**Background**

A public authority for vocational schools is tendering for robot training cells. Students teach a small six-axis robot arm to draw along lines on a surface that is partly level and partly sloped. The controller and pendant are bought separately, and each school has its own guard fence.

**Goals**

- Reach: 1,420 mm from the base axis to the wrist centre.
- Payload: 10 kg, centred up to 100 mm ahead of the tool flange and 50 mm to its side.
- Base swing of at least 300 degrees.
- At least 170 degrees a second at base, shoulder and elbow, and 350 at the wrist axes, also when these move together.
- A taught point repeats within 0.1 mm.
- A standing-height work surface, its highest point between 700 and 950 mm above the floor, and a lower one for paper and pens.
- 1,500 cells a year at a tender price of about 24,000 euros each, without controller.

**Constraints**

- The arm weighs at most 150 kg, and a school's hoist can lift it.
- The platform covers at most 1,600 x 1,200 mm. It stands on a concrete floor, which may be drilled.
- Tool flange to ISO 9409-1-40-4-M6.
- Supply is 200 V three-phase. The controller's lead ends in a size 24 B heavy-duty plug with 64 contacts and earth.
- Every axis holds its place when power fails. An overrun at full speed at base, shoulder or elbow may spoil only cheap, replaceable parts.
- Joint positions survive ten weeks without mains.
- Duty is up to six hours of lessons a day, mostly at middle reach, in a heated room.
- The maker machines, bends, welds and paints in its own works. It buys from foundries, forges, moulders, extruders, gear houses, heat treaters and electronics assemblers.

## Design

**1. What the load asks of each axis**

The payload's centre lies 200 mm from the wrist centre (100 to the flange, 100 beyond), so it loads the tilt axis J5 with 98 N x 0.206 m = 20 N m. J6 is driven through the tilt axis, so its 5 N m can come on top. The arm's own masses are estimates until it is weighed.

| Axis | Needed, N m | Allowed, rated / peak | Motor x ratio, N m |
|---|---|---|---|
| J1 base | inertia only | 490 / 1,225 | 8 x 139.1 = 1,113 |
| J2 shoulder | about 440 | 412 / 1,029 | 8 x 120 = 960 |
| J3 elbow | about 140 | 230 / 612 | 2.4 x 120 = 288 |
| J4 forearm roll | 20 | 45 / 80 | 3 x 60.3 = 181 |
| J5 tilt | about 26 | 22.5 / 55 | 0.65 x 56.7 x 0.67 = 25 |
| J6 flange | 5 | 16 / 25 | 0.65 x 45.1 x 0.67 = 20 |

The first four motor figures are before losses. The controller limits current to the peaks. J1 turns about 55 kg m² at full stretch, so 490 N m brings it to 210 degrees a second in about 0.4 s, not counting its rotor.

**2. Dividing 1,420 mm of reach**

J2 stands 150 mm ahead of J1. The lower arm is 600 mm. The forearm is 663 mm with a 100 mm offset, or 670 mm in a straight line: 150 + 600 + 670 = 1,420. With J2 on the base axis, the links would have to be 150 mm longer, and the payload alone would add 15 N m at the shoulder, the tightest of the three main axes.

**3. Three bought reducers for the heavy joints**

J1, J2 and J3 use cycloidal reducers with built-in main bearings, so the castings need no main bearing seats there. J1's reducer is hollow for the cables. Its motor stands beside the axis and drives a 25 to 107 tooth pair. A motor on the axis would block the cable way. J1 and J2 use the same type of 8 N m servo, which helps the price.

J2's load at full stretch is above its reducer's life rating but well under its peak. Lessons run mostly at middle reach, but this stays open: its life has to be worked out from the mean load, and if that passes 412 N m, J2 needs a larger reducer and a heavier shoulder.

**4. An iron lower arm between aluminium housings**

The lower arm is ductile iron, hollow, 76 x 61 mm at its waist. J2's peak stresses it to only about 36 MPa (1,029 N m x 38 mm / 1.1 million mm⁴), or about 110 at its tapped holes against about 250 at yield, so stiffness decides. Aluminium in the same section would bend 2.4 times as much (170 against 70 GPa). Turret, elbow, forearm and wrist are A356 aluminium, to keep the arm within 150 kg and the shoulder's load down. The base doesn't move and is grey iron.

At 1,500 a year, patterns for eight sand castings pay. Welded housings would need jigs and stress relief, and pressure dies for hollow pieces of this size would not be recovered. Most cast walls have 1.5 degrees of draft, and the main machined faces about 3 mm of stock.

**5. A wrist that fits round two 60 mm motors**

A motor on the tilt axis would add its 104 mm length, plus a reducer, to the wrist's width. Both wrist motors therefore lie along the forearm, side by side, within a section of 143 x 104 mm. Each drives a spur train and a two-start hypoid pinion on a 49-tooth ring gear. One hypoid stage gives 24.5 to 1 and turns the drive through a right angle. J5 and J6 use the same hypoid pinion.

At J5's peak the pinion's thrust is 55 N m / 27.3 mm = 2.0 kN. Two preloaded 7201 B bearings take it, one in each direction, with 3.8 kN of static rating each. Their 550 N of preload makes it at most 2.6 kN. J6 goes on through a mitre pair to a hollow flange. Tilting J5 also turns J6's gears, which the controller offsets.

J4's motor is parallel to its axis and drives it through two spur stages. At J3's peak its 70 x 100 crossed roller bearing sees up to 612 N m / 42.5 mm = 14 kN, against 27.7 kN static.

**6. Stops that bend before the castings break**

Each axis motor has a spring-applied brake. At J1, J2 and J3 steel stops lie beyond the range. One part of each pair is soft S355, and is replaced after an overrun:

- J1's post has an 18 x 20 mm neck that yields at about 560 N m (345 MPa x 20 x 18² / 4). The arm's estimated 400 J bend it about 40 degrees, and the motor's rotor adds to that.
- J2's posts have 22 mm necks and J3's a 17 mm neck. At the steel's minimum strength they yield at about 595 and 265 N m, and bend about 32 and 19 degrees under 330 and 86 J. Real bar can be a quarter stronger.

Hard stops would pass the whole blow to the aluminium.

**7. Cables that twist instead of wrapping**

The harness rises through J1's pipe. There 378 mm on the axis take 170 degrees each way, or 450 degrees a metre. At J4, 411 mm take 190 degrees, or 462. The most sensitive cable is rated for 620. A drag chain round the base would need a wide track outside the turret. On the lower arm the harness runs outside, on a plate, where it can be inspected.

The base panel carries the 24 B connector, the encoder board and four C cells that keep the joint positions. The cells are changed from outside.

**8. A platform that holds the arm down**

A 15 mm plate of 1,410 x 1,085 mm carries a welded riser and two tables of slotted profile. J1's peak would slew a loose platform. Two box beams under the riser lead the torque to four concrete anchors: 1,225 N m / (4 x 0.262 m) = 1.2 kN of shear each. J1's stop governs: in strong bar it passes on up to 3.5 kN m (1.25 x 560 N m / 25 mm x 124 mm), or 3.3 kN each. A folded steel sheet with two 15 degree wings is the drawing surface, so that the wrist must turn to keep the pen square.

**Making**

- Castings: sand cast, aluminium treated to T6, milled. The wide reducer pilots are finished to H7.
- Gears: turned, then hobbed, milled or thread-turned. Most are case-hardened, and some wheels are induction hardened. J4's flanks are honed, and the hypoid and mitre pairs are lapped and stay sets.
- Shafts, pipes and the stop posts of J2 and J3: turned, and ground where they fit bearings, seals or presses. Retainers: turned.
- Brackets, panel, side cover and J1's stop post: laser-cut, bent where needed, coated.
- Platform: laser-cut plate and sawn box section. Tables: sawn profile and routed laminate.
- Bought: servos, reducers, bearings, seals, connector, cells, screws.

**Assembly and service**

1. Screw the table legs to the plate from below, then bolt the skids and beams under it. The anchors go in at the school. Bolt on riser and base, then the cable pipe and J1 reducer.
2. Add centre gear, turret and J2 stop posts.
3. Bolt both reducers to the lower arm and offer it to the turret. Insert the J2 and J1 motors.
4. Add the elbow and J3 motor, then the J4 shaft, the forearm built up on its nose, and the J4 motor.
5. Build the wrist gearbox with its motors on the bench, draw its cables through J4, and bolt it on. Add tilting housing, flange and cover.
6. Lay the harness, fit panel and tool, and finish the tables.

The wrist motors have their own plugs, so the harness stays in its pipe when one is changed. The arm is slung from two M10 eyebolts in the turret.

**Check against the brief**

- Reach: met, 1,420 mm.
- Payload: missed on paper at J5's life rating, otherwise to be tested. The drives' peaks carry it, but J2 at full stretch needs about 440 N m against a life rating of 412, and J5 about 26 against 22.5 when the load's centre is at its side limit. J5 carries that at middle reach too, so its gearing and motor must be rated for at least 26 N m, which may widen the wrist and load J2 further.
- Base swing: met, 340 degrees.
- Speed: met as drawn, to be checked again with J4's and J5's new gearing. At 350 degrees a second J4's 5,000 rpm motor allows at most 85 to 1. The slowest main axis does 190 degrees a second and the wrist axes at least 400 alone. J5 and J6 together at 350 need 5,270 rpm of a 6,000 rpm motor. Both at their own full speeds would exceed it.
- Repeatability of 0.1 mm: missed on paper at J4 and J5, the rest to be tested. J4 has about 5.6 minutes of play, which frees 0.5 mm at a pen 330 mm from its axis if the load reverses. Geared motors beside the axis cost this. J5's spur and hypoid gears have about 3.5 minutes, which free 0.3 mm. 0.1 mm allows only 1 minute between them, and less with J1, whose spur pair alone frees 0.07 mm at full reach (0.12 / 80 / 32.5 x 1,420 mm), so J4 needs a hollow strain wave gear, which has next to no play but costs more and needs room in the elbow, and J5's new gearing must keep well within that minute.
- Work surfaces: met, 859 mm at the sheet's highest edge, and 650 mm.
- Arm mass: 130 kg by estimate, to be weighed. Hoisting: threads provided, to be tested.
- Platform: met, 1,410 x 1,085 mm.
- Supply and plug: met, 200 V servos and a 24 B connector with 64 contacts and earth.
- Flange: met as drawn, with the standard bolt circle, 25 mm recess and 50 mm outside. The bearing needs a 56 mm shoulder, which would keep off a tool that fits round the flange, so it ends behind the oil seal, and the front 6 mm stand clear of the retainer. The flange's own dowel ends 6 mm below the face and leaves its hole to the tool's pin. If it stood proud, every tool would need a hole for it.
- Holding without power: brakes on all six axes, to be tested.
- Overrun: missed at J3 on paper, to be tested at J1 and J2. J2's post can put 3.5 to 4.3 kN m into the platform, or up to 9 kN on each of two anchors before its weight helps, so the anchors need a pull and a shear test. J3's post stops the forearm with up to 25 kN x 0.128 m = 3.2 kN m. That is up to 75 kN at the rollers of J4's bearing (3.2 kN m / 42.5 mm) against 27.7 kN static, so an overrun can dent it. The post's neck must give way below 27.7 kN x 42.5 mm / 128 mm = 9.2 kN, even in strong bar. The forearm then overruns nearly three times as far, so its clearance has to be worked out, and the neck must bend about 52 degrees (19 x 25 / 9.2) without snapping. What the stops of J1 and J2 pass on to J3's reducer and J4's bearing must be worked out.
- Ten weeks without mains: to be tested, and doubtful on paper. C cells of about 8 Ah give 4.8 mA for 1,680 hours, but the wiring list counts 10. If the encoders draw that, larger cells are needed.
- Six lesson hours a day: not shown. Motor heating and gear life have to be worked out for it.
- Price: not costed. Shared servos and hypoid pinions, sand castings, bought reducers and sheet brackets serve it. J4's and J5's new gearing will add to it, and may end the sharing in the wrist.

**To do next**

The model that follows has neither the new gearing nor J3's weaker post yet. The brief asks for both, so its release waits for this whole list:

1. Size J4's and J5's gearing with the gear houses, and cost the whole cell with it.
2. Bend sample J3 posts by at least 52 degrees and measure their force.
3. Try a standard tool on the flange.
4. Work out motor heating, gear life (J2's first), J1's play, the stops' blows and the forearm's clearance, and do the tests above.

design.py (build123d, millimetres) builds the pieces and their assembly, and ends with product, the parts list, where each made piece names the folder of its shop programs. Its other words: bodies: what moves as one, the first standing still; joins: how the copies of a body hold; joints: a tree, each at 0 in the pose drawn; couples: gears, screws, belts and cables; order: each copy with the way it comes from, and how far; show: about six seconds of the product at work; stands: false if it is held, hung or bolted down; mounted: what a wall, door or bench holds; yearly: how many are made in a year; spec: the ratings, loads, sizes and flows of such a product; drives: what moves each axis; tools: tool points with their payload; harnesses: wires and cables with their ends, holds and runs, cut to length; tolerances: datums, sizes and fits that matter, by piece. Part 1 of 6:

FILE: design.py
"""Six-axis arm of 1420 mm reach and 10 kg payload, on the riser and floor plate of its training cell."""

import math
from collections import namedtuple
from functools import cache

from build123d import *


# ---------------------------------------------------------------- axes
MOUNT_HEIGHT = 395  # the top of the riser
J2_FORWARD, J2_HEIGHT = 150, 450
ARM_LENGTH = 600
J4_OFFSET, FOREARM_LENGTH = 100, 663
FLANGE_DISTANCE, TOOL_LENGTH = 100, 230
BASE_HEADING = -90  # the base faces the tables
POSE = {"J1": 116, "J2": -26, "J3": 47, "J4": 0, "J5": 75, "J6": 0}  # J2, J3 and J5 count forward and down
# J3 counts against the lower arm; J5 has the range that leaves room for tool lines through the wrist.
RANGE = {"J1": (-170, 170), "J2": (-90, 160), "J3": (-210, 82), "J4": (-190, 190), "J5": (-140, 140), "J6": (-360, 360)}

BASE = Pos(0, 0, MOUNT_HEIGHT) * Rot(0, 0, BASE_HEADING)
TURRET = BASE * Rot(0, 0, POSE["J1"])
ARM = TURRET * Pos(J2_FORWARD, 0, J2_HEIGHT) * Rot(0, POSE["J2"], 0)
ELBOW = ARM * Pos(0, 0, ARM_LENGTH) * Rot(0, POSE["J3"], 0)
FOREARM = ELBOW * Pos(FOREARM_LENGTH, 0, J4_OFFSET)  # its origin is the wrist centre
WRIST = FOREARM * Rot(0, POSE["J5"], 0)

# ---------------------------------------------------------------- shop standards
DRAFT = 1.5
LEAN = math.tan(math.radians(DRAFT))
STOCK = 3  # on the machined faces of castings
LEAD_IN = 0.5
SLIP, PRESS = 0.04, 0.04  # off a spigot that slides in; on one that is pressed in
PILOT_PLAY, SPIGOT_PLAY = 0.02, 0.01  # to the middle of H7, on a seat too wide for the boring head; off the h6 spigot of a motor or reducer
DOWEL_SLIP = 0.02  # a dowel is pressed into one piece; the pieces that slide over it take the oversize reamer
DOWEL_POSITION, HUB_DOWEL_POSITION = 0.025, 0.015  # the zone of a dowel hole, and of a tight one at the J5 hub; each pair is finished in one set-up, and gauged
NIP = 0.15  # a clamp stands this far off its face, so that it bears on a bearing's ring even if that is under width
END_PLAY = 0.3  # of a shaft that floats between two deep-groove bearings
BACKLASH, HONED_BACKLASH = 0.06, 0.02  # off each gear; off a pinion whose flanks are honed after hardening
PITCH = {3: 0.5, 4: 0.7, 5: 0.8, 6: 1.0, 8: 1.25, 10: 1.5, 12: 1.75, 14: 1.5, 16: 2.0}
FINE_THREADS = (14,)
GROOVE_WIDTH, GROOVE_DEPTH = 2.5, 1.6  # for a 2 mm cord, squeezed by a fifth
SHIM, SEALING_RING = 0.5, 1
TIE_SLOT, WINDOW_CORNER = (4, 9), 1.5  # for a 7.6 mm cable tie
CLEARANCE = {3: 3.4, 4: 4.5, 5: 5.5, 6: 6.6, 8: 9, 10: 11, 12: 13.5, 16: 17.5}
CAP_HEAD = {3: (5.5, 2.5), 4: (7, 3), 5: (8.5, 4), 6: (10, 5), 8: (13, 6), 10: (16, 8), 12: (18, 10), 16: (24, 14)}  # ISO 4762: head, key
WAYS = {"+X": (1, 0, 0), "-X": (-1, 0, 0), "+Y": (0, 1, 0), "-Y": (0, -1, 0), "+Z": (0, 0, 1), "-Z": (0, 0, -1)}
UP, DOWN = (Align.CENTER, Align.CENTER, Align.MIN), (Align.CENTER, Align.CENTER, Align.MAX)

# Every screw and nut of the arm goes in with medium threadlocker, which also seals the holes that are tapped through.
# A machined feature is cut from the side named by its way; its points lie on the finished face.
Flat = namedtuple("Flat", "name way x y z cutter")  # the room that a cutter clears
Seat = namedtuple("Seat", "name way at steps cored fits", defaults=(0, ()))  # steps: (diameter, depth); fits: the diameters that are finished to H7
Groove = namedtuple("Groove", "name way at d")  # for an O-ring; d is its middle
Holes = namedtuple("Holes", "name way points d depth kind sink", defaults=("drill", None))  # drill, ream, tap, tap through or countersink
Round = namedtuple("Round", "outside inside", defaults=((),))  # a turned piece, as (diameter, z)
Teeth = namedtuple("Teeth", "module count z0 z1 shift backlash", defaults=(0, BACKLASH))
# A bracket is a strip with one bend; its foot lies along x, its leg along z. A blade goes on from the leg; its outline and its sockets are (y, z), a window is (width, height, (y, z)).
Bracket = namedtuple("Bracket", "width foot leg bolt holes windows blade sockets", defaults=((), (), ()))
Motor = namedtuple("Motor", "frame length cap flange pilot spigot circle bolt shaft shoulder reach key socket")
Reducer = namedtuple("Reducer", "flange spigot carrier case_circle case_bolts case_bolt carrier_circle bore module")


def facing(way, at=(0, 0, 0)):
    """The place at a point whose z points that way."""
    return Plane(at, x_dir=(0, 1, 0) if way[1] == "X" else (1, 0, 0), z_dir=WAYS[way]).location


def polar(radius, angle):
    return radius * math.cos(math.radians(angle)), radius * math.sin(math.radians(angle))


def bolt_circle(d, count, start=0, way="+Z", at=(0, 0, 0)):
    return [tuple((facing(way, at) * Pos(*polar(d / 2, start + 360 * k / count))).position) for k in range(count)]


def steps(z, *lands):
    """A stepped outline that starts at z: (diameter, the z where it ends), ..."""
    points = []
    for d, end in lands:
        points += [(d, z), (d, end)]
        z = end
    return points


def milled_pilot(name, way, at, lands, cored=0, bored=()):
    (d, depth), *rest = lands
    return Seat(name, way, at, ((d + PILOT_PLAY, depth), *rest), cored, (d + PILOT_PLAY, *bored))


def tie_slots(bridge, along):
    """Two closed slots that keep a cable tie on the bridge between them."""
    return [(*TIE_SLOT, (side * (bridge + TIE_SLOT[0]) / 2, along)) for side in (-1, 1)]


def centres(a, b):
    return a.module * (a.count + b.count) / 2


def heading(a, b):
    return math.degrees(math.atan2(b[1] - a[1], b[0] - a[0]))


def beyond(a, distance, angle):
    return tuple(u + v for u, v in zip(a, polar(distance, angle)))


def meeting(a, to_a, b, to_b, side):
    """The shaft that lies at these distances from two others."""
    span = math.dist(a, b)
    return beyond(a, to_a, heading(a, b) + side * math.degrees(math.acos((to_a**2 + span**2 - to_b**2) / (2 * to_a * span))))


# ---------------------------------------------------------------- bought drive units
LARGE_MOTOR = Motor(frame=130, length=132, cap=28, flange=14, pilot=110, spigot=5, circle=145, bolt=8, shaft=19, shoulder=12, reach=46, key=6, socket=23)
MEDIUM_MOTOR = Motor(frame=90, length=146, cap=28, flange=12, pilot=80, spigot=3, circle=100, bolt=6, shaft=14, shoulder=6, reach=32, key=5, socket=17)
SHORT_MOTOR = MEDIUM_MOTOR._replace(length=114)
SMALL_MOTOR = Motor(frame=60, length=84, cap=20, flange=7, pilot=50, spigot=2.5, circle=70, bolt=4, shaft=8, shoulder=3, reach=15, key=2, socket=0)
CAP_SHARE = {130: 0.62, 90: 0.86, 60: 0.8}  # the encoder cap against the frame
END_BELL, SEAM, CAP_FOOT, LARGE_CAP_FOOT = 8, 0.8, 6, (90, 57)
LARGE_SHAFT_THREAD = 15  # M10, beyond the keyed seat
SHAFT_END_TAPS = {14: (5, 14), 8: (3, 9)}  # shaft: thread, depth
J2_REDUCER = Reducer(flange=159, spigot=133, carrier=118, case_circle=146, case_bolts=16, case_bolt=6, carrier_circle=84, bore=32, module=1)
J3_REDUCER = Reducer(flange=133, spigot=113, carrier=94, case_circle=124, case_bolts=18, case_bolt=5, carrier_circle=58, bore=25, module=0.8)
CASE_FLANGE, CASE_END, CRANK_GEAR_AT, CRANK_D = (30, 50), 56, 57.5, 10  # from the carrier's face
CYCLOID_RATIO, J1_CYCLOID_RATIO = 40, 32.5
CARRIER_BOLTS = (9, 20)  # count, the angle of the first
J1_CASE_D, J1_SPIGOT_D, J1_CARRIER_D = 222, 182, 176

# ---------------------------------------------------------------- gears
J1_PINION_TEETH, CENTRE_TEETH = Teeth(1.5, 25, 0, 14), Teeth(1.5, 107, 0, 12)
J2_INPUT_TEETH, J3_INPUT_TEETH, CRANK_COUNT = Teeth(1, 18, 91, 100), Teeth(0.8, 18, 85, 94), 54
# The flanks of the four J4 gears are honed after hardening, on their ground seats: each runs true within 0.015, and a mesh has room for 0.11.
J4_PINION_TEETH, J4_WHEEL_TEETH = Teeth(0.8, 16, 38, 49, 0.2, HONED_BACKLASH), Teeth(0.8, 112, 12, 21, -0.2)
J4_SHAFT_TEETH, J4_RING_TEETH = Teeth(1, 13, 58, 72, 0.3, HONED_BACKLASH), Teeth(1, 112, 0, 12, -0.3)
J5_MOTOR_TEETH, J5_WHEEL_TEETH = Teeth(0.8, 19, 7, 15, 0.3), Teeth(0.8, 44, 0, 8, -0.3)
J6_MOTOR_TEETH, IDLER_TEETH, J6_WHEEL_TEETH = Teeth(0.8, 19, 17, 25, 0.3), Teeth(0.8, 81, 0, 8, -0.3), Teeth(0.8, 35, 0, 8, 0.3)
# J5 and J6 have the same hypoid set, 2 to 49. The ring's flanks are generated from the pinion's thread, and touch it along lines on four teeth.
# After hardening, the seats of hypoid and mitre gears are ground true to their teeth. Each pair is then lapped together, to 0.01 of run-out, and stays a set.
HYPOID_STARTS, RING_COUNT, RING_RIM = 2, 49, (66, 88)
HYPOID_PITCH, HYPOID_D, HYPOID_ROOT_D, HYPOID_ROOT_LAND, HYPOID_FLANK = 3.5, 15.2, 11.6, 0.8, 25
HYPOID_LEAD = HYPOID_STARTS * HYPOID_PITCH
HYPOID_LENGTH, HYPOID_NOSE, HYPOID_OFFSET = 20, -23, 22.5
HYPOID_HEIGHT = 6  # of a pinion's axis over the tips of its ring gear
HYPOID_DEPTH, HYPOID_GAP_DEPTH = HYPOID_D / 2 - HYPOID_HEIGHT, 1.9
MITRE_MODULE, MITRE_COUNT, MITRE_FACE = 2, 24, 8
HYPOID_BACKLASH, MITRE_BACKLASH = 0.02, 0.03  # of each pair, set with graded shims

# ---------------------------------------------------------------- base
FOOT, FOOT_THICK, FOOT_RELIEF, FOOT_BOLTS = 283, 17, 5, 250
BASE_TOP, BASE_WALL, BASE_PARTING, BASE_NOSE = 215, 14, 8, 38
BASE_ROWS = ((BASE_PARTING, -97, 118), (BASE_TOP + STOCK, -92, 97))  # z, rear, half width
PANEL_AT, PANEL_MIDDLE, PANEL_SIZE, PANEL_THICK = -99, 116, (150, 180), 5
J1_FLOOR = BASE_TOP - 3
J1_STOP_AT, J1_STOP_THICK, J1_STOP_FOOT = 113, 20, 18
J1_DOG_RADIUS, J1_DOG_D, J1_DOG_SEAT, J1_DOG_REACH = 124, 20, 33, 20
CORNERS = ((1, 1), (-1, 1), (-1, -1), (1, -1))
FOOT_HOLES = Holes("foot bolts", "+Z", [(a * FOOT_BOLTS / 2, b * FOOT_BOLTS / 2, FOOT_THICK + 1) for a, b in CORNERS], CLEARANCE[16], 21, sink=(26, 3))
J1_CARRIER_TAPS = Holes("carrier bolts", "+Z", bolt_circle(142, 9, at=(0, 0, J1_FLOOR)), 10, 24, "tap through")
J1_INNER_GROOVE, J1_OUTER_GROOVE = [Groove("carrier O-ring", "+Z", (0, 0, J1_FLOOR), d) for d in (122, 162)]  # one each side of the bolts, whose holes come from the grease room
J1_STOP_TAPS = Holes("stop", "+Z", [(J1_STOP_AT + J1_STOP_THICK / 2, y, BASE_TOP) for y in (-24, 24)], 10, 20, "tap")
PANEL_TAPS = Holes("panel screws", "-X", [(PANEL_AT, y, PANEL_MIDDLE + z) for y in (-67, 67) for z in (-80, 0, 80)], 5, 11, "tap")
BASE_CEILING = BASE_TOP - 23
BASE_BRACKET_TAPS = Holes("tie bracket", "+Z", [(45, y, J1_FLOOR) for y in (-7, 7)], 5, 21, "tap through")
EARTH_BAR_AT, EARTH_BAR, EARTH_BAR_SCREWS, EARTH_WAYS, EARTH_PITCH = (-40, 0), (10, 84, 10), (-36, 36), 8, 7.5
EARTH_TAPS = BASE_BRACKET_TAPS._replace(name="earth bar", points=[(EARTH_BAR_AT[0], EARTH_BAR_AT[1] + y, J1_FLOOR) for y in EARTH_BAR_SCREWS])  # kept free of paint
J1_CARRIER_SEAT = milled_pilot("reducer and pipe seats", "+Z", (0, 0, BASE_TOP), ((J1_CARRIER_D, 3), (76, 7)), 56, [76])
BASE_CUTS = (  # seats and threads
    Flat("mounting face", "-Z", (-165, 165), (-165, 165), (-STOCK - 1, 0), 80),
    Flat("top face", "+Z", (-120, 160), (-120, 120), (BASE_TOP, BASE_TOP + STOCK + 1), 80),
    J1_CARRIER_SEAT,
    FOOT_HOLES, J1_INNER_GROOVE, J1_OUTER_GROOVE, J1_CARRIER_TAPS, J1_STOP_TAPS, BASE_BRACKET_TAPS, EARTH_TAPS,
    Flat("panel face", "-X", (PANEL_AT - STOCK - 0.5, PANEL_AT), (-95, 95), (22, 225), 40),
    PANEL_TAPS,
)

# ---------------------------------------------------------------- turret
TURRET_UNDERSIDE, TURRET_RIM, J1_MOTOR_FACE = 265, 278, 338
TURRET_DISC = ((0, 251), (J1_CASE_D, 263), (J1_CASE_D, 273), (272, 278), (272, 290), (236, 321), (0, 338))
SHOULDER_OUTLINE = ((68, 300), (68, 508), (92, 533), (208, 533), (233, 508), (233, 388), (158, 283), (100, 283))
GUSSET_OUTLINE, GUSSET_SIDE = ((-82, 312), (-45, 373), (96, 492), (96, 312)), -44
SHOULDER_SIDE, J2_MOTOR_FACE, J2_CARRIER_FACE, J2_BOLT_SEAT = -30, 20, -26, -10
J1_MOTOR_ANGLE = 83
J1_MOTOR_AT = polar(centres(J1_PINION_TEETH, CENTRE_TEETH), J1_MOTOR_ANGLE)
CENTRE_GEAR_AT, CENTRE_BEARING_AT, J1_SEAL_AT = 288, 304, 316
SIDE_PADS, NEAR_PAD_FACE, FAR_PAD_FACE = (-53, 53), -137, 164  # the far pads stand out as far as the J1 motor's seat
# The arm is slung from two DIN 580 M10 eyebolts, one on top of the shoulder and one behind the J1 axis, which come out before it runs.
TOP_PAD, REAR_PAD = ((149, 205), (520, 537)), ((-78, -42), (316, 376))  # x, z
EYEBOLT_SEATS = [(sum(x) / 2, y, z[1]) for (x, z), y in ((TOP_PAD, -6), (REAR_PAD, -22))]
MOTOR_BOSS_AT, MOTOR_BOSS_WIDTH = (182, 376), 24
J2_BUFFER_RADIUS, J2_BUFFER_ANGLES = 105, (215, 255)
J2_POST_SOCKET, J3_POST_SOCKET = (32, 40), (24, 32)  # diameter, depth
J2_BUFFERS = [(J2_FORWARD + x, SHOULDER_SIDE, J2_HEIGHT + z) for x, z in (polar(J2_BUFFER_RADIUS, a) for a in J2_BUFFER_ANGLES)]
J1_CASE_HOLES = Holes("case bolts", "+Z", [(*polar(102, a), 345) for a in (23, 43, 123, 150, 195, 240, 280, 320)], CLEARANCE[8], 80, sink=(18, 50))  # all outside the motor's O-ring
J1_MOTOR_TAPS = Holes("J1 motor bolts", "+Z", bolt_circle(LARGE_MOTOR.circle, 4, 45, at=(*J1_MOTOR_AT, J1_MOTOR_FACE)), 8, 18, "tap")
J2_MOTOR_TAPS = Holes("J2 motor bolts", "+Y", bolt_circle(LARGE_MOTOR.circle, 4, 45, "+Y", (J2_FORWARD, J2_MOTOR_FACE, J2_HEIGHT)), 8, 18, "tap")
J2_CARRIER_HOLES = Holes("carrier bolts", "+Y", bolt_circle(J2_REDUCER.carrier_circle, *CARRIER_BOLTS, "-Y", (J2_FORWARD, J2_BOLT_SEAT, J2_HEIGHT)), CLEARANCE[10], 24)
J2_POST_BORES = [Seat("stop post", "-Y", at, (J2_POST_SOCKET,), 0, J2_POST_SOCKET[:1]) for at in J2_BUFFERS]
J1_DOG_BORE = Seat("stop dog", "-Z", (-J1_DOG_RADIUS, 0, TURRET_RIM), ((J1_DOG_D, J1_DOG_SEAT),), 0, (J1_DOG_D,))
J1_GREASE_TAP = Holes("grease inlet", "+Y", [(J1_MOTOR_AT[0], 146, 289)], 8, 12, "tap")
J1_OUTLET_TAP = Holes("grease outlet", "+Z", [(-30, -66, 335)], 8, 21, "tap", (18, 10))
TURRET_BRACKET_TAPS = Holes("cable bracket", "-Y", [(x, NEAR_PAD_FACE, 292) for x in SIDE_PADS], 10, 17, "tap")
J2_GROOVE = Groove("carrier O-ring", "-Y", (J2_FORWARD, J2_CARRIER_FACE, J2_HEIGHT), 106)
ARCH_SEAT = 317
ARCH_BRACKET_TAPS = Holes("arch bracket", "+Z", [(-140, y, ARCH_SEAT) for y in (-9, 9)], 5, 9, "tap")
FAR_TIE = -14  # clear of a side eyebolt's ring
TURRET_TIE_TAPS = Holes("tie bracket", "+Y", [(FAR_TIE + x, FAR_PAD_FACE, 328) for x in (-7, 7)], 5, 9, "tap")
J1_CASE_SEAT = milled_pilot("J1 bores", "-Z", (0, 0, TURRET_UNDERSIDE), ((J1_SPIGOT_D, 8), (170, 33)), 150)
TURRET_CUTS = (  # seats and threads
    Seat("underside", "-Z", (0, 0, TURRET_UNDERSIDE - 10), ((228, 10),), 150),
    J1_CASE_SEAT,
    Seat("ceiling over the centre gear", "-Z", (0, 0, CENTRE_BEARING_AT - 6), ((170, 6),), 52),
    Seat("bearing and seal seats", "-Z", (0, 0, CENTRE_BEARING_AT), ((85, 10), (80, 12), (72, 20), (58, 36)), 52, (85, 72)),
    Seat("dog seat", "-Z", (-J1_DOG_RADIUS, 0, TURRET_RIM - 6), ((24, 6),)), J1_DOG_BORE,
    Flat("J1 motor face", "+Z", (-66, 79), (31, 176), (J1_MOTOR_FACE, J1_MOTOR_FACE + 8), 13),
    Flat("lip beside the cable way", "+Z", (-34, 34), (21, 41), (J1_MOTOR_FACE, J1_MOTOR_FACE + 8), 13),
    milled_pilot("J1 motor pilot", "+Z", (*J1_MOTOR_AT, J1_MOTOR_FACE), ((LARGE_MOTOR.pilot, 7.4), (46, 53), (22, 63))),
    J1_CASE_HOLES, J1_MOTOR_TAPS, J1_OUTLET_TAP, Holes("grease way", "+Z", J1_OUTLET_TAP.points, 6, 32),
    Flat("arch bracket seat", "+Z", (-165, -116), (-30, 30), (ARCH_SEAT, ARCH_SEAT + 6), 20), ARCH_BRACKET_TAPS,
    *[Flat("eyebolt seat", "+Z", (x0 - 2, x1 + 2), (y - 34, y + 34), (z, z + STOCK + 1), 20) for ((x0, x1), _), (_, y, z) in zip((TOP_PAD, REAR_PAD), EYEBOLT_SEATS)],
    *[Holes("eyebolt", "+Z", [at], 10, 20, "tap") for at in EYEBOLT_SEATS],
    Flat("J2 motor face", "+Y", (52, 250), (J2_MOTOR_FACE, J2_MOTOR_FACE + STOCK + 1), (362, 550), 50),
    milled_pilot("J2 motor pilot", "+Y", (J2_FORWARD, J2_MOTOR_FACE, J2_HEIGHT), ((LARGE_MOTOR.pilot, 7.4), (103, 30), (34, 55)), bored=[34]),  # the carrier's pilot is centred on the through bore
    J2_MOTOR_TAPS, J2_CARRIER_HOLES, J1_GREASE_TAP, J1_GREASE_TAP._replace(name="grease way", d=6, depth=28, kind="drill"),
    Flat("far pads", "+Y", (-100, 100), (FAR_PAD_FACE, FAR_PAD_FACE + STOCK), (262, 360), 50), TURRET_TIE_TAPS,
    Holes("side eyebolts", "+Y", [(x, FAR_PAD_FACE, z) for x, _, z in TURRET_BRACKET_TAPS.points], 10, 20, "tap"),
    Holes("equipment hole", "+Y", [(MOTOR_BOSS_AT[0], J2_MOTOR_FACE, MOTOR_BOSS_AT[1])], 6, 12, "tap"),
    Seat("room for the case", "-Y", (J2_FORWARD, GUSSET_SIDE - 1, J2_HEIGHT), ((166, 15),)),
    milled_pilot("J2 carrier pilot", "-Y", (J2_FORWARD, SHOULDER_SIDE, J2_HEIGHT), ((J2_REDUCER.carrier, 4),), 30),
    *[Seat("buffer seat", "-Y", (x, GUSSET_SIDE - 1, z), ((38, 15),)) for x, _, z in J2_BUFFERS],
    *J2_POST_BORES, J2_GROOVE, TURRET_BRACKET_TAPS,
)

# ---------------------------------------------------------------- lower arm
ARM_PARTING, ARM_BACK = -121, -174
J2_CASE_FACE, J3_CARRIER_FACE = J2_CARRIER_FACE - CASE_FLANGE[1], -58
J3_CASE_FACE = J3_CARRIER_FACE - CASE_FLANGE[1]
ARM_ROWS = (  # z, half width, outer side, inner side, radius of the outer edges
    (0, 83, -137, -71, 14), (30, 82, -139, -71, 14), (75, 66, -153, -72, 14), (135, 44, ARM_BACK, -100, 9), (195, 38, ARM_BACK, -112, 9),
    (420, 38, ARM_BACK, -112, 9), (480, 43, ARM_BACK, -110, 9), (525, 58, -166, -104, 12), (570, 71, -158, -103, 12), (ARM_LENGTH, 72, -157, -103, 12))
ARM_CORE_ROWS = ((80, 53, -145, -84, 8), (135, 36, -165, -109, 5), (195, 31, -167, -119, 5), (420, 31, -167, -119, 5), (480, 35, -166, -118, 5), (522, 48, -158, -113, 6))
ARM_CORE_HOLES, ARM_CORE_HOLE_D = (162, 300, 438), 42
ARM_RECESSES = ((0, 128, -129), (ARM_LENGTH, 112, -151))  # z, diameter, floor
J2_LUG, J3_LUG = (92, 120, 69, 111, -50), (120, 138, -110, -65, -85)  # radii, angles, top; J3 is stopped one degree past its range, before the wrist can fold onto the shoulder
LUG_BACK = 12  # behind the parting
CLAMP_HEIGHTS, CLAMP_SPAN = (147, 463), 52
ARM_CASE_FACES = (Seat("J2 face", "+Y", (0, J2_CASE_FACE + 6, 0), ((172, 6),), 120), Seat("J3 face", "+Y", (0, J3_CASE_FACE + 6, ARM_LENGTH), ((150, 6),), 100))
ARM_CASE_SEATS = (milled_pilot("J2 seat", "+Y", (0, J2_CASE_FACE, 0), ((J2_REDUCER.spigot, 20),), 120),
                  milled_pilot("J3 seat", "+Y", (0, J3_CASE_FACE, ARM_LENGTH), ((J3_REDUCER.spigot, 20),), 100))
J2_CASE_TAPS = Holes("J2 case bolts", "+Y", bolt_circle(J2_REDUCER.case_circle, J2_REDUCER.case_bolts, 0, "-Y", (0, J2_CASE_FACE, 0)), 6, 17, "tap")
J3_CASE_TAPS = Holes("J3 case bolts", "+Y", bolt_circle(J3_REDUCER.case_circle, J3_REDUCER.case_bolts, 0, "-Y", (0, J3_CASE_FACE, ARM_LENGTH)), 5, 12, "tap")
ARM_CLAMP_TAPS = Holes("cable clamps", "-Y", [(s * CLAMP_SPAN / 2, ARM_BACK + 1, z) for z in CLAMP_HEIGHTS for s in (-1, 1)], 6, 12, "tap")
J2_GREASE_TAPS = Holes("grease ports", "-Y", [(x, -130, 0) for x in (-40, 40)], 8, 22, "tap through", (22, 2))
J3_OUTLET_TAP = Holes("grease outlet", "-X", [(-ARM_ROWS[-1][1], -133, ARM_LENGTH)], 8, 22, "tap through")
ARM_REAR_TAPS = Holes("rear equipment holes", "-X", [(-ARM_ROWS[4][1], -124, z) for z in (276, 415)], 8, 9, "tap through")
ARM_PLATE_SEAT = Flat("cable plate seat", "-Y", (-45, 45), (ARM_BACK - 2, ARM_BACK + 1), (105, 520), 20)
ARM_BACK_TAPS = (
    ARM_CLAMP_TAPS, J2_GREASE_TAPS,
    Holes("equipment holes", "-Y", [(x, ARM_BACK + 1, z) for x in (-27, 27) for z in (172, 438)] + [(-20, ARM_BACK + 1, 284)], 5, 8, "tap"),
)

# ---------------------------------------------------------------- elbow
ELBOW_PARTING, ELBOW_WALL, ELBOW_WEB = -36, 7, (-56, -32)
ELBOW_SIDE, J3_BOLT_SEAT, J3_MOTOR_FACE = -62, -44, -24
J4_MOTOR_FACE, GEARBOX_FLOOR, NOSE_JOINT, NOSE_FACE, FOREARM_ROOT = 100, 114, 160, 205, 220
GEARBOX_Y, GEARBOX_Z, GEARBOX_CORNER = (-68, 118), (18, 186), 30
WEB_OUTLINE = ((-68, -52), (-36, -76), (22, -76), (150, 26), (150, 150), (104, 150), (57, 100), (-14, 80), (-38, 84), (-68, 14))
J4_AXIS = (0, J4_OFFSET)
J4_MOTOR_AT = beyond(J4_AXIS, 70, 27)
J4_SHAFT_AT = meeting(J4_AXIS, centres(J4_SHAFT_TEETH, J4_RING_TEETH), J4_MOTOR_AT, centres(J4_PINION_TEETH, J4_WHEEL_TEETH), -1)
J4_SHAFT_BEARINGS, J4_WHEEL_AT, J4_RING_AT, J4_BEARING_AT = (107, 180), 133, 166, 190
J3_BUFFER = polar(128, 26)
ELBOW_PAD_AT, ELBOW_PAD_D = (113, 98), 27
NOSE_BOLTS, NOSE_DOWELS = ((-50, 38), (-50, 166), (28, 176), (100, 166), (100, 38), (28, 28)), ((-20, 27), (62, 175))
NOSE_TAPS = Holes("nose bolts", "+X", [(NOSE_JOINT, *p) for p in NOSE_BOLTS], 6, 14, "tap")
NOSE_HOLES = Holes("nose bolts", "+X", [(NOSE_JOINT + 11, *p) for p in NOSE_BOLTS], CLEARANCE[6], 14, sink=(12, 3))
NOSE_DOWEL_HOLES = Holes("dowels", "+X", [(NOSE_JOINT, *p) for p in NOSE_DOWELS], 5, 7, "ream")
NOSE_DOWEL_BORES = NOSE_DOWEL_HOLES._replace(way="-X", d=5 + DOWEL_SLIP, depth=12)  # through the nose's flange
J3_MOTOR_TAPS = Holes("J3 motor bolts", "+Y", bolt_circle(MEDIUM_MOTOR.circle, 4, 45, "+Y", (0, J3_MOTOR_FACE, 0)), 6, 10, "tap")
J4_MOTOR_TAPS = Holes("J4 motor bolts", "-X", bolt_circle(MEDIUM_MOTOR.circle, 4, 45, "-X", (J4_MOTOR_FACE, *J4_MOTOR_AT)), 6, 10, "tap")
J3_CARRIER_HOLES = Holes("carrier bolts", "+Y", bolt_circle(J3_REDUCER.carrier_circle, *CARRIER_BOLTS, "-Y", (0, J3_BOLT_SEAT, 0)), CLEARANCE[10], 22)
J3_POST_BORE = Seat("stop post", "-Y", (J3_BUFFER[0], -70, J3_BUFFER[1]), (J3_POST_SOCKET,), 0, J3_POST_SOCKET[:1])
J3_GROOVE = Groove("carrier O-ring", "-Y", (0, J3_CARRIER_FACE, 0), 78)
J3_GREASE_TAP = Holes("grease inlet", "-X", [(-69, -41, -27)], 8, 14, "tap", (16, 3))
J4_OIL_TAPS = Holes("oil plug", "-Y", [(146, GEARBOX_Y[0] - 1, 104)], 8, 18, "tap through", (16, 3))
J4_FILLER_TAP = Holes("oil filler", "+Z", [(135, 0, GEARBOX_Z[1] - 2)], 8, 16, "tap through")
J4_GLASS_TAP = Holes("sight glass", "+Y", [(134, GEARBOX_Y[1] + 1, 126)], 14, 19, "tap through", (26, 3))
PLUG_BOSSES = (((-60, 104), 8), ((0, 177), 8), ((114, 126), 13))  # inside the gearbox: place, radius
ELBOW_TOP = 184
ELBOW_BRACKET_TAPS = Holes("cable bracket", "+Z", [(105, y, ELBOW_TOP) for y in (-34, -12)], 5, 9, "tap")
LOOP_BRACKET_TAPS = Holes("loop bracket", "-Y", [(107, GEARBOX_Y[0] + 1, z) for z in (126, 144)], 5, 9, "tap")
CONNECTOR_BRACKET_AT = (-78, ELBOW_WEB[1] - 1, -5)
ELBOW_TIE_TAPS = Holes("connector bracket", "+Y", [(-57, ELBOW_WEB[1] - 1, CONNECTOR_BRACKET_AT[2] + z) for z in (-7, 7)], 5, 12, "tap")
TIE_STRIP_TAPS = Holes("tie strip", "+Y", [(x, ELBOW_WEB[1] - 1, 63) for x in (-32, -18)], 5, 9, "tap")
ELBOW_CUTS = (  # seats and threads
    Seat("J3 face", "-Y", (0, ELBOW_SIDE - 4, 0), ((120, 4),)),
    Seat("J3 carrier pilot", "-Y", (0, ELBOW_SIDE, 0), ((J3_REDUCER.carrier, 4), (26, 20)), 0, (J3_REDUCER.carrier,)),
    J3_GROOVE, Seat("buffer seat", "-Y", (J3_BUFFER[0], -74, J3_BUFFER[1]), ((44, 4),)), J3_POST_BORE, J4_OIL_TAPS,
    Flat("loop bracket seat", "-Y", (80, 180), (GEARBOX_Y[0] - 1, GEARBOX_Y[0] + 1), (116, 176), 50), LOOP_BRACKET_TAPS,
    Flat("J3 motor face", "+Y", (-65, 65), (J3_MOTOR_FACE, J3_MOTOR_FACE + STOCK + 1), (-65, 65), 50),
    Seat("J3 motor pilot", "+Y", (0, J3_MOTOR_FACE, 0), ((MEDIUM_MOTOR.pilot, 4.6), (75.5, 20)), 0, (MEDIUM_MOTOR.pilot,)),
    J3_MOTOR_TAPS, J3_CARRIER_HOLES, J4_GLASS_TAP,
    Flat("connector bracket seat", "+Y", (-82, -48), (ELBOW_WEB[1] - 1, ELBOW_WEB[1] + 1), (-30, 26), 20), ELBOW_TIE_TAPS,
    Flat("tie strip seat", "+Y", (-62, -4), (ELBOW_WEB[1] - 1, ELBOW_WEB[1] + 1), (52, 100), 20), TIE_STRIP_TAPS,
    Flat("nose joint", "+X", (NOSE_JOINT, NOSE_JOINT + 8), (-90, 140), (-4, 208), 80),  # closed with liquid gasket
    Seat("compound shaft bearing", "+X", (GEARBOX_FLOOR + 1, *J4_SHAFT_AT), ((22, 8), (15, 9)), 0, (22,)),
    Seat("pipe seal", "+X", (GEARBOX_FLOOR + 1, *J4_AXIS), ((40, 9), (32, 22)), 0, (40,)),
    NOSE_TAPS, NOSE_DOWEL_HOLES,
    Flat("J4 motor face", "-X", (J4_MOTOR_FACE - 8, J4_MOTOR_FACE), (12, 132), (80, 200), 20),
    Seat("J4 motor pilot", "-X", (J4_MOTOR_FACE, *J4_MOTOR_AT), ((MEDIUM_MOTOR.pilot, 4.6), (26, 14)), 0, (MEDIUM_MOTOR.pilot,)),
    J4_MOTOR_TAPS, J3_GREASE_TAP, Holes("grease way", "-X", J3_GREASE_TAP.points, 5, 44),
    Flat("cable bracket seat", "+Z", (80, 180), (-70, 70), (ELBOW_TOP, ELBOW_TOP + 11), 50), ELBOW_BRACKET_TAPS, J4_FILLER_TAP,
)
J4_RETAINER_TAPS = Holes("retainer screws", "+X", bolt_circle(112, 8, 22.5, "+X", (NOSE_FACE, *J4_AXIS)), 4, 10, "tap")
NOSE_CUTS = (  # seats and threads
    Flat("joint face", "-X", (NOSE_JOINT - STOCK - 1, NOSE_JOINT), (-90, 140), (-4, 208), 80),
    Seat("room for the ring gear", "-X", (NOSE_JOINT, *J4_AXIS), ((118, 23),), 84),
    Seat("compound shaft bearing", "-X", (NOSE_JOINT, *J4_SHAFT_AT), ((23, 19), (22, 27 + END_PLAY), (15, 28)), 0, (22,)),
    Holes("room for the draw bolt", "-X", [(NOSE_JOINT, *J4_MOTOR_AT)], 12, 2),
    NOSE_DOWEL_BORES,
    Seat("front face", "+X", (NOSE_FACE + 4, *J4_AXIS), ((134, 4),), 84),  # closed with liquid gasket
    Seat("J4 bearing seat", "+X", (NOSE_FACE, *J4_AXIS), ((100, NOSE_FACE - J4_BEARING_AT), (92, 24)), 84, (100,)),
    Flat("room for the loop bracket", "+X", (NOSE_JOINT - 0.5, NOSE_JOINT + 11), (GEARBOX_Y[0] - 14, GEARBOX_Y[0] + 1.5), (110, 160), 13),
    J4_RETAINER_TAPS, NOSE_HOLES,
)

# ---------------------------------------------------------------- forearm and wrist; x counts from the wrist centre
FOREARM_REAR, FOREARM_FRONT, WRIST_REAR, CHAMBER_FLOOR, WRIST_THROAT, WRIST_FRONT = FOREARM_ROOT - FOREARM_LENGTH, -146, -138, -111, -102, 58
COVER_SEAT, COVER_THICK, CHEEK_SIDE, CHEEK_FACE = -89, 6, -42, -44.5
WRIST_SECTION = (COVER_SEAT - STOCK, 54, 52, 9, 34)  # near side, far side, half height, near radius, far radius
FOREARM_ROWS = ((FOREARM_REAR - 5, -38, 38, 38, 36, 36), (-400, -37, 37, 36, 34, 34), (-350, -41, 38, 36, 34, 34), (-300, -60, 46, 41, 36, 36),
                (-255, -83, 52, 46, 31, 35), (-205, -91, 54, 50, 17, 34), (FOREARM_FRONT + 5, *WRIST_SECTION))
FOREARM_CORE_ROWS = ((FOREARM_REAR - 35, -19, 19, 19, 17, 17), (-424, -19, 19, 19, 17, 17), (-396, -31, 31, 30, 28, 28), (-350, -35, 33, 31, 29, 29), (-300, -54, 41, 36, 31, 31),
                     (-255, -77, 47, 41, 26, 30), (-205, -82, 49, 45, 11, 29), (FOREARM_FRONT, -82, 49, 47, 4, 29), (FOREARM_FRONT + 40, -82, 49, 47, 4, 29))
WRIST_ROWS = ((WRIST_REAR - 6, 52), (-100, 52), (-20, 58), (42, 58), (WRIST_FRONT + 2, 41))  # x, half height
COVER_OUTLINE = ((-198, 0), (-162, -44), (-20, -53), (40, -53), (54, -38), (54, 38), (40, 53), (-20, 53), (-162, 44))
J5_BEARING_FACE, J5_RING_AT, RING_THICK = -46, -54, 7
J5_RING_TIPS, J6_RING_TIPS = J5_RING_AT - RING_THICK, -75.5
J5_PINION_AT = (J5_RING_TIPS - HYPOID_HEIGHT, -HYPOID_OFFSET)
J6_PINION_AT = (J6_RING_TIPS + HYPOID_HEIGHT, HYPOID_OFFSET)
J5_MOTOR_AT, J6_MOTOR_AT = beyond(J5_PINION_AT, centres(J5_MOTOR_TEETH, J5_WHEEL_TEETH), 43), (13, 0)
IDLER_AT = meeting(J6_PINION_AT, centres(J6_WHEEL_TEETH, IDLER_TEETH), J6_MOTOR_AT, centres(IDLER_TEETH, J6_MOTOR_TEETH), -1)
PINION_BEARING, IDLER_BEARING = (12, 32, 10), (8, 19, 6)  # 7201 B, back to back; 698, one each side of a rib
PINION_BEARINGS, J5_WHEEL_AT, J6_WHEEL_AT = (CHAMBER_FLOOR - NIP, -64), -136, -118
IDLER_FACE, IDLER_RIB = J6_WHEEL_AT - IDLER_TEETH.z1, 1
WRIST_BOLTS, PLATE_SCREWS = ((-24, 45), (26, 42), (26, -42), (-24, -45)), ((-81, 43), (14, 45), (14, -45), (-81, -43))
WRIST_DOWELS = ((-68, 45), (-4, -44))  # through the motor plate, into gearbox and forearm
WRIST_DOWEL_HOLES = Holes("dowels", "-X", [(WRIST_REAR, *p) for p in WRIST_DOWELS], 5, 9.5, "ream")
FOREARM_DOWEL_HOLES = Holes("dowels", "+X", [(FOREARM_FRONT, *p) for p in WRIST_DOWELS], 5 + DOWEL_SLIP, 9, "ream")
WRIST_HOLES = Holes("wrist bolts", "+X", [(WRIST_THROAT + 2, *p) for p in WRIST_BOLTS], CLEARANCE[5], 44, sink=(10, 5))  # the heads bear 6 ahead of the gear chamber's floor
FOREARM_TAPS = Holes("spindle bolts", "-X", bolt_circle(58, 8, 22.5, "+X", (FOREARM_REAR, 0, 0)), 6, 16, "tap")
FOREARM_COVER_TAPS = Holes("cover screws", "-Y", [(x, COVER_SEAT, z) for x, z in ((-185, 0), (-154, 37), (-154, -37))], 5, 9, "tap through")
COVER_BOLT_TAP = Holes("cover bolt", "-Y", [(-153, COVER_SEAT, 0)], 6, 9, "tap through")
WRIST_COVER_TAPS = Holes("cover screws", "-Y", [(x, COVER_SEAT, s * z) for x, z in ((-83, 41), (-31, 43), (36, 37)) for s in (-1, 1)], 5, 10, "tap")
FOREARM_CUTS = (  # seats and threads
    Flat("cover seat", "-Y", (-260, -125), (COVER_SEAT - STOCK - 1, COVER_SEAT), (-65, 65), 50), FOREARM_COVER_TAPS, COVER_BOLT_TAP,
    Flat("wrist joint", "+X", (FOREARM_FRONT, FOREARM_FRONT + 5), (-110, 72), (-70, 70), 50),
    Holes("wrist bolts", "+X", [(FOREARM_FRONT, *p) for p in WRIST_BOLTS], 5, 16, "tap"),
    FOREARM_DOWEL_HOLES,
    Flat("root face", "-X", (FOREARM_REAR - 5, FOREARM_REAR), (-48, 48), (-48, 48), 50),
    Seat("spindle pilot", "-X", (FOREARM_REAR, 0, 0), ((44, 5.6),), 36, (44,)), FOREARM_TAPS,
)
J5_RETAINER_TAPS = Holes("retainer screws", "+Y", bolt_circle(104, 8, 22.5, "+Y", (0, CHEEK_FACE, 0)), 3, 8, "tap")
PLATE_TAPS = Holes("motor plate screws", "-X", [(WRIST_REAR, *p) for p in PLATE_SCREWS], 4, 10, "tap")
KEEPER_PLATE, KEEPER_THICK, KEEPER_RING, KEEPER_BORE, KEEPER_LOBE = 6, 5.8, 32, 24, 13  # ground flat toward the bearings
J5_KEEPER_REACH, J6_KEEPER_REACH = 23.5, 22  # its screws lie just outside the wheels
KEEPER_MIDDLE = tuple((a + b) / 2 for a, b in zip(J5_PINION_AT, J6_PINION_AT))
KEEPER_SCREWS = (beyond(J5_PINION_AT, J5_KEEPER_REACH, -44), meeting(J5_PINION_AT, J5_KEEPER_REACH, J6_PINION_AT, J6_KEEPER_REACH, 1), beyond(J6_PINION_AT, J6_KEEPER_REACH, 47))
KEEPER_ARMS = ((J5_PINION_AT, KEEPER_SCREWS[0]), (J6_PINION_AT, KEEPER_SCREWS[2]))
KEEPER_TAPS = Holes("keeper screws", "-X", [(CHAMBER_FLOOR, *at) for at in KEEPER_SCREWS], 4, 12, "tap")
WRIST_DRAIN_TAPS = Holes("oil drains", "-Z", [(x, -70, -59) for x in (-8, 24)], 6, 26, "tap through", (13, 3))
WRIST_CLIP_TAP = Holes("equipment hole", "-Z", [(-45, -70, -57)], 5, 11, "tap", (9, 3.5))
WRIST_GLASS_TAP = Holes("sight glass", "+Y", [(-123, WRIST_SECTION[1] + 1, 0)], 14, 15, "tap", (26, 3))
IDLER_ENTRY = heading(J6_PINION_AT, IDLER_AT)  # the idler goes in beside its place and slides under the J5 wheel
CHAMBER = ((IDLER_AT, 68), (beyond(IDLER_AT, 7, IDLER_ENTRY), 68), (J6_MOTOR_AT, 24), (KEEPER_MIDDLE, 30), (J5_PINION_AT, 38), (J6_PINION_AT, KEEPER_RING + 1.5),
           *[(beyond(screw, back, heading(screw, axis)), KEEPER_LOBE + 3) for axis, screw in KEEPER_ARMS for back in (0.5, 6)])
CARTRIDGE_DEPTH = PINION_BEARINGS[1] + PINION_BEARING[2] - CHAMBER_FLOOR
WRIST_CUTS = (  # seats and threads
    Flat("cover seat", "-Y", (-160, 75), (COVER_SEAT - STOCK - 1, COVER_SEAT), (-72, 72), 50), WRIST_COVER_TAPS,
    Seat("cover O-ring seat", "-Y", (0, COVER_SEAT, 0), ((95, 1.6),), 80),
    Seat("cheek face", "+Y", (0, CHEEK_FACE + 3.5, 0), ((150, 3.5),), 80),  # closed with liquid gasket
    Seat("J5 bearing seat", "+Y", (0, CHEEK_FACE, 0), ((96, CHEEK_FACE - J5_RING_AT), (90, 45.5)), 80, (96,)), J5_RETAINER_TAPS,
    WRIST_GLASS_TAP, Holes("oil way", "+Y", WRIST_GLASS_TAP.points, 10, 34),
    Flat("motor plate joint", "-X", (WRIST_REAR - 6, WRIST_REAR), (-110, 72), (-70, 70), 50),  # closed with liquid gasket
    *[Seat("gear chamber", "-X", (WRIST_REAR, *at), ((d, CHAMBER_FLOOR - WRIST_REAR),)) for at, d in CHAMBER],
    *[Holes("pinion way", "-X", [(CHAMBER_FLOOR, *at)], 20, 84) for at in (J5_PINION_AT, J6_PINION_AT)],
    *[Seat("pinion cartridge", "-X", (CHAMBER_FLOOR, *at), ((PINION_BEARING[1], CARTRIDGE_DEPTH), (26, CARTRIDGE_DEPTH + 2)), 0, PINION_BEARING[1:2]) for at in (J5_PINION_AT, J6_PINION_AT)],
    Holes("idler pin", "-X", [(CHAMBER_FLOOR, *IDLER_AT)], 5, 11.5, "tap", (8, 2)), PLATE_TAPS, KEEPER_TAPS, WRIST_DOWEL_HOLES,
    WRIST_HOLES, WRIST_DRAIN_TAPS, WRIST_CLIP_TAP,
)
TILT_REAR, TILT_FRONT, TILT_SIDE, TILT_HEIGHT = -38, 81.5, 39, 41
TILT_ROWS = ((TILT_REAR - 5, 30, 14), (TILT_REAR + 12, TILT_HEIGHT, 14), (26, TILT_HEIGHT, 14), (TILT_FRONT + 15, TILT_HEIGHT, 37))  # x, half height, corner radius: it grows round toward the flange
J6_BEARING_AT, J6_BEARING_FACE = 72, 80
HUB_BOLTS, HUB_DOWELS = (44, 8, 22.5), (44, 2, 90)  # circle, count, angle; the dowels carry the torque from the ring gear through the hub into the housing
HUB_DOWEL = (5 + PRESS / 4, 28)  # m6
J5_HUB_TAPS = Holes("hub bolts", "-Y", bolt_circle(*HUB_BOLTS, "-Y", (0, -TILT_SIDE, 0)), 5, 15, "tap through")
J5_HUB_DOWEL_HOLES = Holes("hub dowels", "-Y", bolt_circle(*HUB_DOWELS, "-Y", (0, -TILT_SIDE, 0)), 5, 11, "ream")
J5_GROOVE = Groove("hub O-ring", "-Y", (0, -TILT_SIDE, 0), 55)
LID_TAPS = Holes("lid screws", "+Y", bolt_circle(66, 4, 45, "+Y", (0, TILT_SIDE, 0)), 3, 8, "tap")
J6_RETAINER_TAPS = Holes("retainer screws", "+X", bolt_circle(74, 8, 22.5, "+X", (TILT_FRONT, 0, 0)), 3, 9, "tap")
TILT_PLUG_TAPS = Holes("vent screws", "-Z", [(x, 0, -TILT_HEIGHT - 1) for x in (42, 58)], 5, 16, "tap through", (11, 3))
TILT_CUTS = (  # seats and threads
    Flat("hub face", "-Y", (-56, 100), (-TILT_SIDE - 4, -TILT_SIDE), (-50, 50), 50),
    Seat("hub pilot", "-Y", (0, -TILT_SIDE, 0), ((32, 16),), 0, (32,)), J5_GROOVE, J5_HUB_TAPS, J5_HUB_DOWEL_HOLES,
    Flat("lid face", "+Y", (-56, 100), (TILT_SIDE, TILT_SIDE + 4), (-50, 50), 50),
    Seat("lid seat", "+Y", (0, TILT_SIDE, 0), ((57, 6), (54, 68)), 48, (57,)), LID_TAPS,
    Flat("front face", "+X", (TILT_FRONT, TILT_FRONT + 5), (-52, 52), (-52, 52), 50),  # closed with liquid gasket
    Seat("J6 bearing seat", "+X", (TILT_FRONT, 0, 0), ((66, TILT_FRONT - J6_BEARING_AT), (60, 13.5), (56, 26.5)), 52, (66,)), J6_RETAINER_TAPS,
    Flat("rear face", "-X", (TILT_REAR - 5, TILT_REAR), (-52, 52), (-52, 52), 50),
    Seat("pipe seal", "-X", (TILT_REAR, 0, 0), ((35, 6), (27, 18)), 0, (35,)), TILT_PLUG_TAPS,
)

# ---------------------------------------------------------------- turned pieces
def tip(teeth):
    return round(teeth.module * (teeth.count + 2 + 2 * teeth.shift), 3)


MITRE_R = MITRE_MODULE * MITRE_COUNT / 2
MITRE_ADDENDUM = MITRE_MODULE * math.sqrt(0.5)
MITRE_TOE = 1 - MITRE_FACE / (MITRE_R * math.sqrt(2))
MITRE_BACK, MITRE_RECESS = 27, (36, 20)

MITRE_HEAD = [(2 * s * (MITRE_R + MITRE_ADDENDUM), s * (MITRE_R - MITRE_ADDENDUM)) for s in (MITRE_TOE, 1)] + [(2 * (2 * MITRE_R - MITRE_BACK), MITRE_BACK)]  # z counts from the apex
MITRE_FRONT = MITRE_HEAD[0][1]
J5_HUB_AT, J6_RING_AT, CROSS_BEARINGS = -33, J6_RING_TIPS - RING_THICK, (-34, -48)
CROSS_SHAFT_END = -J6_RING_AT - 4.5  # 0.5 short of the gear's hub, so that the end screw clamps the whole stack
J6_PIPE_AT, TOOL_SLEEVE_AT, PEN_AT = TILT_REAR - 1, 135, 185
J4_BEARING_FACE, J4_PIPE_AT, J1_PIPE_LENGTH = J4_BEARING_AT + 13, J4_RING_AT - 70, 128
WEAR_FLANGE = 3
POST_D, PULLER_THREAD, J2_POST_LENGTH, J3_POST_LENGTH = 26, 8, 37, 33


def grooved_bore(bore, length):
    """The bore of a pipe, with the groove for a wear ring behind its mouth at z = 0."""
    return steps(0, (bore, 8), (bore + 1.2, 12), (bore, length))


def wear_ring(bore, flange, passage):
    """A bush for the mouth of a pipe of this bore; its barb snaps into the groove."""
    return Round([*steps(0, (flange, WEAR_FLANGE), (bore - 0.3, 11.1), (bore + 0.4, 12.6)), (bore - 0.8, 14.5)], steps(0, (passage, 14.5)))


def stop_post(socket, neck, head_at, length):
    """Pressed to the floor of its socket, whose mouth is z = 0. The hole lets the air out, and is tapped for a puller."""
    d, depth = socket
    return Round([*steps(-depth, (d + PRESS, 0)), (neck + 4, 0), *steps(2, (neck, head_at - 3)), *steps(head_at, (POST_D, length))], steps(-depth, (PULLER_THREAD - PITCH[PULLER_THREAD], length)))


J1_PIPE = Round(steps(0, (76 - SLIP, 4), (60 - 2 * SLIP, 7), (57, 10), (60 - 2 * SLIP, 13), (55, J1_PIPE_LENGTH)), [(d, J1_PIPE_LENGTH - z) for d, z in grooved_bore(50, J1_PIPE_LENGTH)[::-1]])
J1_WEAR_RING, J4_WEAR_RING, WEAR_RING = wear_ring(50, 56, 46.5), wear_ring(26, 30, 23), wear_ring(20, 30, 17.5)
J1_DOG = Round(steps(-J1_DOG_SEAT, (J1_DOG_D + PRESS, J1_DOG_REACH)), steps(-J1_DOG_SEAT, (6, J1_DOG_REACH)))  # the hole lets the air out of its seat
# The posts are soft, like the J1 stop: in an overrun the neck bends, and the post is replaced. With its rotor J2 brings 330 J, J3 86 J.
J2_POST, J3_POST = stop_post(J2_POST_SOCKET, 22, 20, J2_POST_LENGTH), stop_post(J3_POST_SOCKET, 17, 15, J3_POST_LENGTH)
J2_POST_TAP, J3_POST_TAP = [Holes("puller", "+Z", [(0, 0, length)], PULLER_THREAD, 14, "tap") for length in (J2_POST_LENGTH, J3_POST_LENGTH)]
J1_PINION = Round(steps(0, (tip(J1_PINION_TEETH), 14), (33, 39)), steps(0, (27, 4.5), (19, 39)))
CENTRE_GEAR = Round(steps(0, (tip(CENTRE_TEETH), 12), (71, 16), (65, 26)), steps(0, (64, 4), (57, 26)))
J2_INPUT_GEAR = Round(steps(0, (28, 76), (15, 91), (tip(J2_INPUT_TEETH), 100)), steps(0, (19, 36), (18, 69), (5.5, 100)))
DRAW_NUT = (14, 34)  # across flats, length
J3_INPUT_GEAR = Round(steps(0, (22, 34), (12, 85), (tip(J3_INPUT_TEETH), 94)), steps(0, (14, 28), (6, 94)))
J4_PINION = Round(steps(0, (22, 29.5), (11, 38), (tip(J4_PINION_TEETH), 49)), steps(0, (14, 26.5), (5.5, 49)))
J4_SHAFT = Round(steps(0, (8, 7), (11, 25), (12 + PRESS / 2, 47), (14, 48.5), (11, J4_SHAFT_TEETH.z0), (tip(J4_SHAFT_TEETH), 72), (11, 73), (8, 80)))  # the wheel is pressed up to the collar
J4_WHEEL = Round(steps(0, (24, 12), (tip(J4_WHEEL_TEETH), 21)), steps(0, (12, 21)))
J4_RING_GEAR = Round(steps(0, (tip(J4_RING_TEETH), 12), (80, 24), (44 - SLIP / 2, 27)), [*steps(0, (30, 14), (26, 16)), (38, 27)])  # a funnel leads the cables into the pipe; liquid gasket toward the spindle
J4_SPINDLE = Round(steps(NIP, (70, 13), (84, 30), (44 - SLIP, 34)), steps(NIP, (44, 4), (38, 34)))
J4_PIPE = Round(steps(0, (30, 70), (30 + PRESS, 84)), grooved_bore(26, 84))
J4_RETAINER = Round([*steps(0, (100 - SLIP, NOSE_FACE + NIP - J4_BEARING_FACE), (126, 6)), (100, 16)], steps(0, (88, 11), (94, 16)))
HYPOID_NECK_AT, HYPOID_NECK_FILLET = 85, 2  # the overhung neck blends into the collar
HYPOID_PINION = Round(steps(0, (8 - SLIP / 2, 18), (10, 25.5), (8.8, 27), (12, 82), (17, HYPOID_NECK_AT), (11.4, 93), (HYPOID_D, 93 + HYPOID_LENGTH)))
# The spacers of a pinion are ground as a pair. The outer one suits the measured bearings, so that both stacks stand NIP proud within 0.01;
# the inner one is shorter by the preload, within 0.003, which gives about 550 N once the nut is tight.
SPACER_LENGTH, PINION_PRELOAD = PINION_BEARINGS[1] - PINION_BEARINGS[0] - PINION_BEARING[2], 0.015
PINION_INNER_RINGS = (PINION_BEARINGS[0] + PINION_PRELOAD, PINION_BEARINGS[1])
INNER_SPACER = Round(steps(PINION_PRELOAD, (17, SPACER_LENGTH)), steps(PINION_PRELOAD, (12.2, SPACER_LENGTH)))
OUTER_SPACER = Round(steps(0, (31.9, SPACER_LENGTH)), steps(0, (27, SPACER_LENGTH)))
J5_WHEEL, J6_WHEEL = [Round(steps(0, (tip(teeth), teeth.z1), (16, 18)), steps(0, (8, 18))) for teeth in (J5_WHEEL_TEETH, J6_WHEEL_TEETH)]
PINION_SEAT = SMALL_MOTOR.reach - SMALL_MOTOR.shoulder + 0.5  # the end screw draws a motor's pinion against the shaft's shoulder
J5_MOTOR_PINION, J6_DRIVE_SHAFT = [Round(steps(0, (13.5, teeth.z0), (tip(teeth), teeth.z1)), steps(0, (8, PINION_SEAT), (10.5, teeth.z1))) for teeth in (J5_MOTOR_TEETH, J6_MOTOR_TEETH)]
IDLER_HUB = 2 * IDLER_BEARING[2] + IDLER_RIB
IDLER = Round(steps(0, (tip(IDLER_TEETH), IDLER_TEETH.z1), (24, IDLER_HUB)), steps(0, (19 - PRESS / 4, IDLER_BEARING[2]), (17, IDLER_BEARING[2] + IDLER_RIB), (19 - PRESS / 4, IDLER_HUB)))
IDLER_PIN = Round(steps(0, (8 - SLIP, 1.8), (11, 3.8), (8, 16.6)), steps(0, (5.3, 16.6)))
NEEDLE_PRESS = 0.024  # the tight end of N6
HUB_NIP = 0.03  # the hub is paired with its bearing, so that the ring gear clamps the inner ring and stays flat
NEEDLE_BEARING_AT = -60.5  # HK2212
NEEDLE_BEARING_BORE = 22  # shaft diameter, inside the needles
NEEDLE_BEARING_OD = 28  # outside diameter, once pressed in
NEEDLE_BEARING_L = 12  # width
NEEDLE_BEARING_NEEDLE = 2  # needle diameter
NEEDLE_BEARING_N = 28  # needles
NEEDLE_BEARING_WALL = 1.0  # cup wall
HUB_LAND, HUB_FACE, J5_RING_BORE, J5_RING_WEB = (9, 15), 21 - HUB_NIP, 34, SHIM + 4
J5_HUB = Round(steps(0, (32 - SLIP, 6), (84, 13), (80, HUB_FACE), (J5_RING_BORE - SLIP / 2, 40)), steps(0, (28, HUB_LAND[0]), (21, HUB_LAND[1]), (24, 27.5), (NEEDLE_BEARING_OD - NEEDLE_PRESS, 40)))
CROSS_PRELOAD = 0.01  # the cross spacer is ground this much shorter than the hub's land between the outer rings, as measured
CROSS_SPACER_LENGTH = HUB_LAND[1] - HUB_LAND[0] - CROSS_PRELOAD
CROSS_SPACER = Round(steps(0, (15.5, CROSS_SPACER_LENGTH)), steps(0, (12.2, CROSS_SPACER_LENGTH)))
J5_RETAINER = Round(steps(0, (96 - SLIP, CHEEK_FACE + NIP - J5_BEARING_FACE), (114, 6)), steps(0, (90, 1), (94, 6)))
J5_RING_GEAR = Round(steps(SHIM, (RING_RIM[1], RING_THICK)), steps(SHIM, (J5_RING_BORE, J5_RING_WEB), (RING_RIM[0], RING_THICK)))  # the shim under it is chosen to set the mesh
